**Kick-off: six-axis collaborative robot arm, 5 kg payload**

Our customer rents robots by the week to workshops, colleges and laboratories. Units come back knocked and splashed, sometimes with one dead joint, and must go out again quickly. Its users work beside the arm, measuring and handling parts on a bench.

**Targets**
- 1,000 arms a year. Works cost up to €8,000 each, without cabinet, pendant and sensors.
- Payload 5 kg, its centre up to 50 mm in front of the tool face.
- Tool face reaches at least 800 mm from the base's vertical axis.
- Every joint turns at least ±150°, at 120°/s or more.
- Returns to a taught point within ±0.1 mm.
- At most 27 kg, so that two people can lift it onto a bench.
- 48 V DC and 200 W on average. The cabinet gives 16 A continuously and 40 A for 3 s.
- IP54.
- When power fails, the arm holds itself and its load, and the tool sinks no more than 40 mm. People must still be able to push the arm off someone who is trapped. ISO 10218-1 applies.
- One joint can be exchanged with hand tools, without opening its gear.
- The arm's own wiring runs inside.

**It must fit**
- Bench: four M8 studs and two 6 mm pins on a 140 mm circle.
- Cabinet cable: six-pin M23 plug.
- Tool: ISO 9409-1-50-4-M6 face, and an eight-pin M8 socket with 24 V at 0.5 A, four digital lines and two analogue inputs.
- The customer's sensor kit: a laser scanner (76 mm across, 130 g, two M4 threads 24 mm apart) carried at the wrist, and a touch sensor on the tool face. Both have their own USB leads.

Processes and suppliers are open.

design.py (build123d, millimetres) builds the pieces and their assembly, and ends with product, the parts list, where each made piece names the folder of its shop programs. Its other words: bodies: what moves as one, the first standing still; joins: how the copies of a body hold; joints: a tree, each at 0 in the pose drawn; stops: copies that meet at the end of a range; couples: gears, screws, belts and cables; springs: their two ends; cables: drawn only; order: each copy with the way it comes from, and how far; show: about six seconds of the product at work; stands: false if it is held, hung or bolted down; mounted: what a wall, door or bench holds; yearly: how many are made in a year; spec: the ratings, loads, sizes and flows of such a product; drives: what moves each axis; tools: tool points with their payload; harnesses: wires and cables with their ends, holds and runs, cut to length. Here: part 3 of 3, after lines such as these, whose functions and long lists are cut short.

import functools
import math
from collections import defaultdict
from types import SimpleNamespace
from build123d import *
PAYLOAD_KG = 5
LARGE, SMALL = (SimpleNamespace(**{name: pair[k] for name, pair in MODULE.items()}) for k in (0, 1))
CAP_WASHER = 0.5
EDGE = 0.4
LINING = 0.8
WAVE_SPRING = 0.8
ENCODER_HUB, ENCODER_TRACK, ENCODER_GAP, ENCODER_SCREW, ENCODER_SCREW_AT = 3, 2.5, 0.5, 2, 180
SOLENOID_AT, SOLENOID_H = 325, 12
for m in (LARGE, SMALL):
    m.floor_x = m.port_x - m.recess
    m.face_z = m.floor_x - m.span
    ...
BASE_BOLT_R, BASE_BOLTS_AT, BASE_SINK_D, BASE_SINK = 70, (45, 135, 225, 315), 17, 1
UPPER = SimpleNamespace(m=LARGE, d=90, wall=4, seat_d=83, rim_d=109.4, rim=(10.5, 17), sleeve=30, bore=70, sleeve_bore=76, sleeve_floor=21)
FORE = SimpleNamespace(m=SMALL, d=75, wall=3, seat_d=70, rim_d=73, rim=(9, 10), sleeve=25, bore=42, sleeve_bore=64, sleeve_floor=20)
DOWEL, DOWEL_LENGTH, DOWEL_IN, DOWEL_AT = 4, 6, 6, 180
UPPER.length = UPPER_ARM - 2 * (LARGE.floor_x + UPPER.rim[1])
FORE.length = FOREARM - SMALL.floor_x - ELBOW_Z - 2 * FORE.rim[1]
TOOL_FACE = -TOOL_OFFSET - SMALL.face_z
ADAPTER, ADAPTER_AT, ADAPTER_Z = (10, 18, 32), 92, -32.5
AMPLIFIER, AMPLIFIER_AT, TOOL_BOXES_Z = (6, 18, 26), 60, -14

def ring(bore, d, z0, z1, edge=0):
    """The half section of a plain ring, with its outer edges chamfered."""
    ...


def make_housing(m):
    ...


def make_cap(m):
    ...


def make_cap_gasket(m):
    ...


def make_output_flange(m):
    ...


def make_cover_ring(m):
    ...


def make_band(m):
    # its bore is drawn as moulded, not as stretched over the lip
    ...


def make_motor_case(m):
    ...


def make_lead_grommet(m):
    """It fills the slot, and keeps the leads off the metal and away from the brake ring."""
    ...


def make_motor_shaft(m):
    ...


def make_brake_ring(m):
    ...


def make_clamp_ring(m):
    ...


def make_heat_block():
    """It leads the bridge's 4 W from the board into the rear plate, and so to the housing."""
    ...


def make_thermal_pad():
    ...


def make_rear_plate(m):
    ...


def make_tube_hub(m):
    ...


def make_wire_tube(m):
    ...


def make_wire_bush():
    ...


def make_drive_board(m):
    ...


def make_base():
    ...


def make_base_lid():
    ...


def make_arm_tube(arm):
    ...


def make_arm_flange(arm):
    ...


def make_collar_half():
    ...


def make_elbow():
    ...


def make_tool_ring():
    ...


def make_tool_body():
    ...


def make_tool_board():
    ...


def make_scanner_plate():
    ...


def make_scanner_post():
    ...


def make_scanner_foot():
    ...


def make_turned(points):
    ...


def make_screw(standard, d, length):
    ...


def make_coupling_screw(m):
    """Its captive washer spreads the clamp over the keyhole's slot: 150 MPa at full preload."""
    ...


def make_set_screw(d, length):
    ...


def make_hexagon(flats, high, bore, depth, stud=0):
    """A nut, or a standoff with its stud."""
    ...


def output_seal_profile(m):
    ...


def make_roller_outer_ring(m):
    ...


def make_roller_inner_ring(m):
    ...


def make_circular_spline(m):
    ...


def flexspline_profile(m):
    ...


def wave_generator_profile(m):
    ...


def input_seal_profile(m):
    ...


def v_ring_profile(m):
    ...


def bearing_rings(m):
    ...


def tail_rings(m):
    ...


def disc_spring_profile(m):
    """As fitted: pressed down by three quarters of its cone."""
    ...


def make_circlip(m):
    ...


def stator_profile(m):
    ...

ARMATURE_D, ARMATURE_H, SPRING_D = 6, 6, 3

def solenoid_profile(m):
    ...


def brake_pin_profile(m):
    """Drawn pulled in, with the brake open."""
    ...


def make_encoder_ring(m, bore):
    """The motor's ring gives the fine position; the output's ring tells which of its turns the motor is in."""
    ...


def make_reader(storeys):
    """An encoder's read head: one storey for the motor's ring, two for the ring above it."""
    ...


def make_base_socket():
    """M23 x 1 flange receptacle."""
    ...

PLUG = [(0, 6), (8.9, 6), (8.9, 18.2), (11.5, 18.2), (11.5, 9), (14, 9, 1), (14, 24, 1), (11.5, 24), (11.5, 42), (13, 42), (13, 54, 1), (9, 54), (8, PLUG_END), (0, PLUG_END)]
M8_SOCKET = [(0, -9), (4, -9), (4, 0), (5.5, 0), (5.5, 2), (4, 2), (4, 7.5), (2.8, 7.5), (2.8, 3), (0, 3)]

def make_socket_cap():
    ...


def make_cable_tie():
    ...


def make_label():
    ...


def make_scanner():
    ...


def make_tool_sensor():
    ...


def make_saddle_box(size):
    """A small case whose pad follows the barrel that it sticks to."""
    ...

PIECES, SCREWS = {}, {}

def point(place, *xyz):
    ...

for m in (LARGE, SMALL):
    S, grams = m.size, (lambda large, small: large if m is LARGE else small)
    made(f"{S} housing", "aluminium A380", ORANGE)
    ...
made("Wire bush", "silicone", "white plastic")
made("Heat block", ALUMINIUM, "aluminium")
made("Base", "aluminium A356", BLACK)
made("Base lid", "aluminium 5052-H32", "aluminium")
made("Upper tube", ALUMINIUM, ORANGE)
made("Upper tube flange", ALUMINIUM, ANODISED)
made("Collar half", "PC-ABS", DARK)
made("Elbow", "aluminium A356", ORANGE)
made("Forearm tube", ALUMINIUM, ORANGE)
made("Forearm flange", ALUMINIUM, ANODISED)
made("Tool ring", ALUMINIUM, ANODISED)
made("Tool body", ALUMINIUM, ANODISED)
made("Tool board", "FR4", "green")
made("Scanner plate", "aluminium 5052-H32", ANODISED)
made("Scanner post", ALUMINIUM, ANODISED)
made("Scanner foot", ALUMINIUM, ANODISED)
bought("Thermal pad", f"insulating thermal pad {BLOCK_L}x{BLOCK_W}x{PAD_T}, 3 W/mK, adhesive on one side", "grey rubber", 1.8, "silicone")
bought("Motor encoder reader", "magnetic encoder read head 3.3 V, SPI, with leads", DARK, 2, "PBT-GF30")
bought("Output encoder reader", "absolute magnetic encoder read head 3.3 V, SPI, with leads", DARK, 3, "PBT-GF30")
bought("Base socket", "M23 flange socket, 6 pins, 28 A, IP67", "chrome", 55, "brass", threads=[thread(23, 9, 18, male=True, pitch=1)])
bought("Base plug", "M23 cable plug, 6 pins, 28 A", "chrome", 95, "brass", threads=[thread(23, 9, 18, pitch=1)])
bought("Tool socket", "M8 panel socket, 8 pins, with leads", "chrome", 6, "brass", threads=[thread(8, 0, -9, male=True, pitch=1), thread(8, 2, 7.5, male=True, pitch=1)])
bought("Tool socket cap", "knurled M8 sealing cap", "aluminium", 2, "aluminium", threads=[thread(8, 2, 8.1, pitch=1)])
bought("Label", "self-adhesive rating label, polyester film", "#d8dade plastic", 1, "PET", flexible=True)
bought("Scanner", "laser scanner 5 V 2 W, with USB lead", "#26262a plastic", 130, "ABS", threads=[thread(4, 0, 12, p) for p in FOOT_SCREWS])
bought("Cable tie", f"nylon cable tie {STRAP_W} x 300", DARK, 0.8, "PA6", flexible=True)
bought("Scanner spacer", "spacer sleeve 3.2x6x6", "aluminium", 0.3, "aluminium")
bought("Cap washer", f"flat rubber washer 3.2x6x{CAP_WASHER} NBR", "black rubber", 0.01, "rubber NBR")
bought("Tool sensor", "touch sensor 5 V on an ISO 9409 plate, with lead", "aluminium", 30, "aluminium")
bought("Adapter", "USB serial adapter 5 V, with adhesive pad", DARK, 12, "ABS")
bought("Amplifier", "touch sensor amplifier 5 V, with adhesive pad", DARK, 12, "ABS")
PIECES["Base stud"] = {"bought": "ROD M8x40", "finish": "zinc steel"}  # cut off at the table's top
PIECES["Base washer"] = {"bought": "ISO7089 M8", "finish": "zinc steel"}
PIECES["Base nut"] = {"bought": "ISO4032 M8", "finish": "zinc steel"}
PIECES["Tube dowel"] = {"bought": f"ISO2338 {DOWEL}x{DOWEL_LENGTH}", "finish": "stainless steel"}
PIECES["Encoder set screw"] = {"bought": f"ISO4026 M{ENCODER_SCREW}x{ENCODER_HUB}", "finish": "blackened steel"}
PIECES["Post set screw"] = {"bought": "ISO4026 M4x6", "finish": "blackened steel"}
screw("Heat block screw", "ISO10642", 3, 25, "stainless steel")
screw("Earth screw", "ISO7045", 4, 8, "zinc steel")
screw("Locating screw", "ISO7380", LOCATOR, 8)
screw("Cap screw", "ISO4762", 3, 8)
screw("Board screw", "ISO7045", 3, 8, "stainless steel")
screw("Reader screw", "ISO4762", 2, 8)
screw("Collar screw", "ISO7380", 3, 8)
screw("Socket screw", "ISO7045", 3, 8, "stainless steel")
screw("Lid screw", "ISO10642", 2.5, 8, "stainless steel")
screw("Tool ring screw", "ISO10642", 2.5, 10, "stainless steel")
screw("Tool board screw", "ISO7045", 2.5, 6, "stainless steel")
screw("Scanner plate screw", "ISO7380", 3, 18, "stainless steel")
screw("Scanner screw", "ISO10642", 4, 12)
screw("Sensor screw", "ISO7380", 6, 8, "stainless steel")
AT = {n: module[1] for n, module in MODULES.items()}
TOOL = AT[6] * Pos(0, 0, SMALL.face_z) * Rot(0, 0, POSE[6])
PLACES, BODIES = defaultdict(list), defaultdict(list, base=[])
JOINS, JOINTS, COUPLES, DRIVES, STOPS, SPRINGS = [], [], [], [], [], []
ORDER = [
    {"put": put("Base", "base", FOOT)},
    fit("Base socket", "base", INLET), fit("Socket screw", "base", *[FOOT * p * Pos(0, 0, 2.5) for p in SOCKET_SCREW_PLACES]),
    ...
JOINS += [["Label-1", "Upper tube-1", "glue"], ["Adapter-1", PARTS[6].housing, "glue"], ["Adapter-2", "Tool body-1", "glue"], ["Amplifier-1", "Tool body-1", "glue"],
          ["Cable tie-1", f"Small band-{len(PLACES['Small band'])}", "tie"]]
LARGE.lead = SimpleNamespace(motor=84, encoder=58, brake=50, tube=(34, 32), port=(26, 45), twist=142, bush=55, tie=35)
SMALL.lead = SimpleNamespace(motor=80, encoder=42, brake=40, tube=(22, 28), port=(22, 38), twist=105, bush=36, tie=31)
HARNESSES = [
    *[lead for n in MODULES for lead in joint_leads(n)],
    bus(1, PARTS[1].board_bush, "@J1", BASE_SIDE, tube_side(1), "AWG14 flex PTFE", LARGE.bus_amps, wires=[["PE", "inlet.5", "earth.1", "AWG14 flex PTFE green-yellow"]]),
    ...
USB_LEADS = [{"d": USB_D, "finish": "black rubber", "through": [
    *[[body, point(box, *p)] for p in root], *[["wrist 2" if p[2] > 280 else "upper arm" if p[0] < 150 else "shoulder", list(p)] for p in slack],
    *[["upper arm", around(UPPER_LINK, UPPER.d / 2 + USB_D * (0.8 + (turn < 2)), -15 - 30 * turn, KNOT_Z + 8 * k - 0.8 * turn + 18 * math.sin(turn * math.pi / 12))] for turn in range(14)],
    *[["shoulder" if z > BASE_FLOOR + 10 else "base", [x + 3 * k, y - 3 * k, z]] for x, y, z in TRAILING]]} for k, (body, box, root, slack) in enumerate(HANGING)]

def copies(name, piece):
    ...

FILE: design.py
def screws(name):
    return copies(name, make_screw(*SCREWS[name]))


if __name__ == "__main__":
    assembly = Compound(children=[
        *copies("Large housing", make_housing(LARGE)),  # Large housing
        *copies("Large cap", make_cap(LARGE)),  # Large cap
        *copies("Large output flange", make_output_flange(LARGE)),  # Large output flange
        *copies("Large cover ring", make_cover_ring(LARGE)),  # Large cover ring
        *copies("Large band", make_band(LARGE)),  # Large band
        *copies("Large motor case", make_motor_case(LARGE)),  # Large motor case
        *copies("Large motor shaft", make_motor_shaft(LARGE)),  # Large motor shaft
        *copies("Large brake ring", make_brake_ring(LARGE)),  # Large brake ring
        *copies("Large clamp ring", make_clamp_ring(LARGE)),  # Large clamp ring
        *copies("Large disc spring", make_turned(disc_spring_profile(LARGE))),  # Large disc spring
        *copies("Large circlip", make_circlip(LARGE)),  # Large circlip
        *copies("Large lead grommet", make_lead_grommet(LARGE)),  # Large lead grommet
        *copies("Large cap gasket", make_cap_gasket(LARGE)),  # Large cap gasket
        *copies("Large rear plate", make_rear_plate(LARGE)),  # Large rear plate
        *copies("Large tube hub", make_tube_hub(LARGE)),  # Large tube hub
        *copies("Large wire tube", make_wire_tube(LARGE)),  # Large wire tube
        *copies("Large drive board", make_drive_board(LARGE)),  # Large drive board
        *copies("Large crossed roller outer ring", make_roller_outer_ring(LARGE)),  # Large crossed roller outer ring
        *copies("Large crossed roller inner ring", make_roller_inner_ring(LARGE)),  # Large crossed roller inner ring
        *copies("Large output seal", make_turned(output_seal_profile(LARGE))),  # Large output seal
        *copies("Large circular spline", make_circular_spline(LARGE)),  # Large circular spline
        *copies("Large flexspline", make_turned(flexspline_profile(LARGE))),  # Large flexspline
        *copies("Large wave generator", make_turned(wave_generator_profile(LARGE))),  # Large wave generator
        *copies("Large stator", make_turned(stator_profile(LARGE))),  # Large stator
        *copies("Large rotor", make_turned(ring(LARGE.rotor_bore, LARGE.rotor_d, -1, LARGE.stack + 1))),  # Large rotor
        *copies("Large bearing inner ring", make_turned(bearing_rings(LARGE)[0])),  # Large bearing inner ring
        *copies("Large bearing outer ring", make_turned(bearing_rings(LARGE)[1])),  # Large bearing outer ring
        *copies("Large input seal", make_turned(input_seal_profile(LARGE))),  # Large input seal
        *copies("Large bore seal", make_turned(v_ring_profile(LARGE))),  # Large bore seal
        *copies("Large wave spring", make_turned(ring(LARGE.seal_d, LARGE.bearing_d - 0.2, 0, WAVE_SPRING))),  # Large wave spring
        *copies("Large tail bearing inner ring", make_turned(tail_rings(LARGE)[0])),  # Large tail bearing inner ring
        *copies("Large tail bearing outer ring", make_turned(tail_rings(LARGE)[1])),  # Large tail bearing outer ring
        *copies("Large brake lining", make_turned(ring(LARGE.disc_bore, LARGE.collar_d, 0, LINING))),  # Large brake lining
        *copies("Large brake solenoid", make_turned(solenoid_profile(LARGE))),  # Large brake solenoid
        *copies("Large brake pin", make_turned(brake_pin_profile(LARGE))),  # Large brake pin
        *copies("Large brake spring", make_turned(ring(SPRING_D - 0.6, SPRING_D, 0, SOLENOID_H - 3 - LARGE.stroke))),  # Large brake spring
        *copies("Large motor encoder ring", make_encoder_ring(LARGE, LARGE.end_d)),  # Large motor encoder ring
        *copies("Large output encoder ring", make_encoder_ring(LARGE, LARGE.tube_end_d)),  # Large output encoder ring
        *copies("Large cap standoff", make_hexagon(5.5, LARGE.standoff, 3, 8, 5)),  # Large cap standoff
        *copies("Large coupling screw", make_coupling_screw(LARGE)),  # Large coupling screw
        *screws("Large flange screw"),  # Large flange screw
        *screws("Large gear screw"),  # Large gear screw
        *screws("Large plate screw"),  # Large plate screw
        *screws("Large hub screw"),  # Large hub screw
        *copies("Small housing", make_housing(SMALL)),  # Small housing
        *copies("Small cap", make_cap(SMALL)),  # Small cap
        *copies("Small output flange", make_output_flange(SMALL)),  # Small output flange
        *copies("Small cover ring", make_cover_ring(SMALL)),  # Small cover ring
        *copies("Small band", make_band(SMALL)),  # Small band
        *copies("Small motor case", make_motor_case(SMALL)),  # Small motor case
        *copies("Small motor shaft", make_motor_shaft(SMALL)),  # Small motor shaft
        *copies("Small brake ring", make_brake_ring(SMALL)),  # Small brake ring
        *copies("Small clamp ring", make_clamp_ring(SMALL)),  # Small clamp ring
        *copies("Small disc spring", make_turned(disc_spring_profile(SMALL))),  # Small disc spring
        *copies("Small circlip", make_circlip(SMALL)),  # Small circlip
        *copies("Small lead grommet", make_lead_grommet(SMALL)),  # Small lead grommet
        *copies("Small cap gasket", make_cap_gasket(SMALL)),  # Small cap gasket
        *copies("Small rear plate", make_rear_plate(SMALL)),  # Small rear plate
        *copies("Small tube hub", make_tube_hub(SMALL)),  # Small tube hub
        *copies("Small wire tube", make_wire_tube(SMALL)),  # Small wire tube
        *copies("Small drive board", make_drive_board(SMALL)),  # Small drive board
        *copies("Small crossed roller outer ring", make_roller_outer_ring(SMALL)),  # Small crossed roller outer ring
        *copies("Small crossed roller inner ring", make_roller_inner_ring(SMALL)),  # Small crossed roller inner ring
        *copies("Small output seal", make_turned(output_seal_profile(SMALL))),  # Small output seal
        *copies("Small circular spline", make_circular_spline(SMALL)),  # Small circular spline
        *copies("Small flexspline", make_turned(flexspline_profile(SMALL))),  # Small flexspline
        *copies("Small wave generator", make_turned(wave_generator_profile(SMALL))),  # Small wave generator
        *copies("Small stator", make_turned(stator_profile(SMALL))),  # Small stator
        *copies("Small rotor", make_turned(ring(SMALL.rotor_bore, SMALL.rotor_d, -1, SMALL.stack + 1))),  # Small rotor
        *copies("Small bearing inner ring", make_turned(bearing_rings(SMALL)[0])),  # Small bearing inner ring
        *copies("Small bearing outer ring", make_turned(bearing_rings(SMALL)[1])),  # Small bearing outer ring
        *copies("Small input seal", make_turned(input_seal_profile(SMALL))),  # Small input seal
        *copies("Small bore seal", make_turned(v_ring_profile(SMALL))),  # Small bore seal
        *copies("Small wave spring", make_turned(ring(SMALL.seal_d, SMALL.bearing_d - 0.2, 0, WAVE_SPRING))),  # Small wave spring
        *copies("Small tail bearing inner ring", make_turned(tail_rings(SMALL)[0])),  # Small tail bearing inner ring
        *copies("Small tail bearing outer ring", make_turned(tail_rings(SMALL)[1])),  # Small tail bearing outer ring
        *copies("Small brake lining", make_turned(ring(SMALL.disc_bore, SMALL.collar_d, 0, LINING))),  # Small brake lining
        *copies("Small brake solenoid", make_turned(solenoid_profile(SMALL))),  # Small brake solenoid
        *copies("Small brake pin", make_turned(brake_pin_profile(SMALL))),  # Small brake pin
        *copies("Small brake spring", make_turned(ring(SPRING_D - 0.6, SPRING_D, 0, SOLENOID_H - 3 - SMALL.stroke))),  # Small brake spring
        *copies("Small motor encoder ring", make_encoder_ring(SMALL, SMALL.end_d)),  # Small motor encoder ring
        *copies("Small output encoder ring", make_encoder_ring(SMALL, SMALL.tube_end_d)),  # Small output encoder ring
        *copies("Small cap standoff", make_hexagon(5.5, SMALL.standoff, 3, 8, 5)),  # Small cap standoff
        *copies("Small coupling screw", make_coupling_screw(SMALL)),  # Small coupling screw
        *screws("Small flange screw"),  # Small flange screw
        *screws("Small gear screw"),  # Small gear screw
        *screws("Small plate screw"),  # Small plate screw
        *screws("Small hub screw"),  # Small hub screw
        *copies("Wire bush", make_wire_bush()),  # Wire bush
        *copies("Heat block", make_heat_block()),  # Heat block
        *copies("Thermal pad", make_thermal_pad()),  # Thermal pad
        *copies("Base", make_base()),  # Base
        *copies("Base lid", make_base_lid()),  # Base lid
        *copies("Upper tube", make_arm_tube(UPPER)),  # Upper tube
        *copies("Upper tube flange", make_arm_flange(UPPER)),  # Upper tube flange
        *copies("Collar half", make_collar_half()),  # Collar half
        *copies("Elbow", make_elbow()),  # Elbow
        *copies("Forearm tube", make_arm_tube(FORE)),  # Forearm tube
        *copies("Forearm flange", make_arm_flange(FORE)),  # Forearm flange
        *copies("Tool ring", make_tool_ring()),  # Tool ring
        *copies("Tool body", make_tool_body()),  # Tool body
        *copies("Tool board", make_tool_board()),  # Tool board
        *copies("Scanner plate", make_scanner_plate()),  # Scanner plate
        *copies("Scanner post", make_scanner_post()),  # Scanner post
        *copies("Scanner foot", make_scanner_foot()),  # Scanner foot
        *copies("Motor encoder reader", make_reader(1)),  # Motor encoder reader
        *copies("Output encoder reader", make_reader(2)),  # Output encoder reader
        *copies("Large board spacer", make_hexagon(5.5, LARGE.spacer, 3, 8, 5)),  # Large board spacer
        *copies("Small board spacer", make_hexagon(5.5, SMALL.spacer, 3, 8, 5)),  # Small board spacer
        *copies("Base socket", make_base_socket()),  # Base socket
        *copies("Base plug", make_turned(PLUG)),  # Base plug
        *copies("Tool socket", make_turned(M8_SOCKET)),  # Tool socket
        *copies("Tool socket cap", make_socket_cap()),  # Tool socket cap
        *copies("Label", make_label()),  # Label
        *copies("Cable tie", make_cable_tie()),  # Cable tie
        *copies("Scanner", make_scanner()),  # Scanner
        *copies("Scanner spacer", make_turned(ring(3.2, 6, 0, 6))),  # Scanner spacer
        *copies("Cap washer", make_turned(ring(3.2, 6, 0, CAP_WASHER))),  # Cap washer
        *copies("Tool sensor", make_tool_sensor()),  # Tool sensor
        *copies("Adapter", make_saddle_box(ADAPTER)),  # Adapter
        *copies("Amplifier", make_saddle_box(AMPLIFIER)),  # Amplifier
        *copies("Base stud", make_turned(ring(0, 8, -40, 0, 0.6))),  # Base stud
        *copies("Base washer", make_turned(ring(8.4, 16, 0, 1.6))),  # Base washer
        *copies("Base nut", make_hexagon(13, 6.8, 8, 6.8)),  # Base nut
        *copies("Tube dowel", make_turned(ring(0, DOWEL, 0, DOWEL_LENGTH, EDGE))),  # Tube dowel
        *copies("Encoder set screw", make_set_screw(ENCODER_SCREW, ENCODER_HUB)),  # Encoder set screw
        *copies("Post set screw", make_set_screw(4, 6)),  # Post set screw
        *screws("Heat block screw"),  # Heat block screw
        *screws("Earth screw"),  # Earth screw
        *screws("Locating screw"),  # Locating screw
        *screws("Cap screw"),  # Cap screw
        *screws("Board screw"),  # Board screw
        *screws("Reader screw"),  # Reader screw
        *screws("Collar screw"),  # Collar screw
        *screws("Socket screw"),  # Socket screw
        *screws("Lid screw"),  # Lid screw
        *screws("Tool ring screw"),  # Tool ring screw
        *screws("Tool board screw"),  # Tool board screw
        *screws("Scanner plate screw"),  # Scanner plate screw
        *screws("Scanner screw"),  # Scanner screw
        *screws("Sensor screw"),  # Sensor screw
    ])

product = {
    "name": "Six-axis collaborative robot arm, 5 kg",
    "yearly": 1000,
    "pieces": PIECES,
    "bodies": dict(BODIES),
    "joins": JOINS,
    "joints": sorted(JOINTS, key=lambda joint: len(joint["name"])),
    "stops": STOPS,
    "couples": COUPLES,
    "springs": SPRINGS,
    "drives": DRIVES,
    "tools": [{"on": "Tool body-1", "at": point(TOOL, 0, 0, TOOL_FACE), "payload_kg": PAYLOAD_KG}],
    "harnesses": HARNESSES,
    "cables": USB_LEADS,
    "order": ORDER,
    "show": [{"move": {"J1": -35, "J2": 15, "J3": 8, "J4": -53, "J5": 0, "J6": -90}, "seconds": 1.2},
             {"move": {"J2": 32, "J3": -14, "J4": -92}, "seconds": 0.8},
             {"move": {"J1": 10, "J2": -12, "J3": 20, "J4": -14, "J5": 70, "J6": 0}, "seconds": 1.2},
             {"move": {"J1": 55, "J2": 32, "J3": -14, "J4": -92, "J5": 0, "J6": 90}, "seconds": 1.4},
             {"move": {"J1": 0, "J2": 0, "J3": 0, "J4": 0, "J5": 0, "J6": 0}, "seconds": 1.4}],
    "stands": False,
    "mounted": ["Base-1", *[f"Base stud-{k + 1}" for k in range(len(BASE_BOLTS_AT))]],
    "spec": {"grams": 24300, "volts": 48, "watts": 200, "ip": 54, "mates": [["Tool body-1", "PCD 50"], ["Base-1", "PCD 140"]]},
}
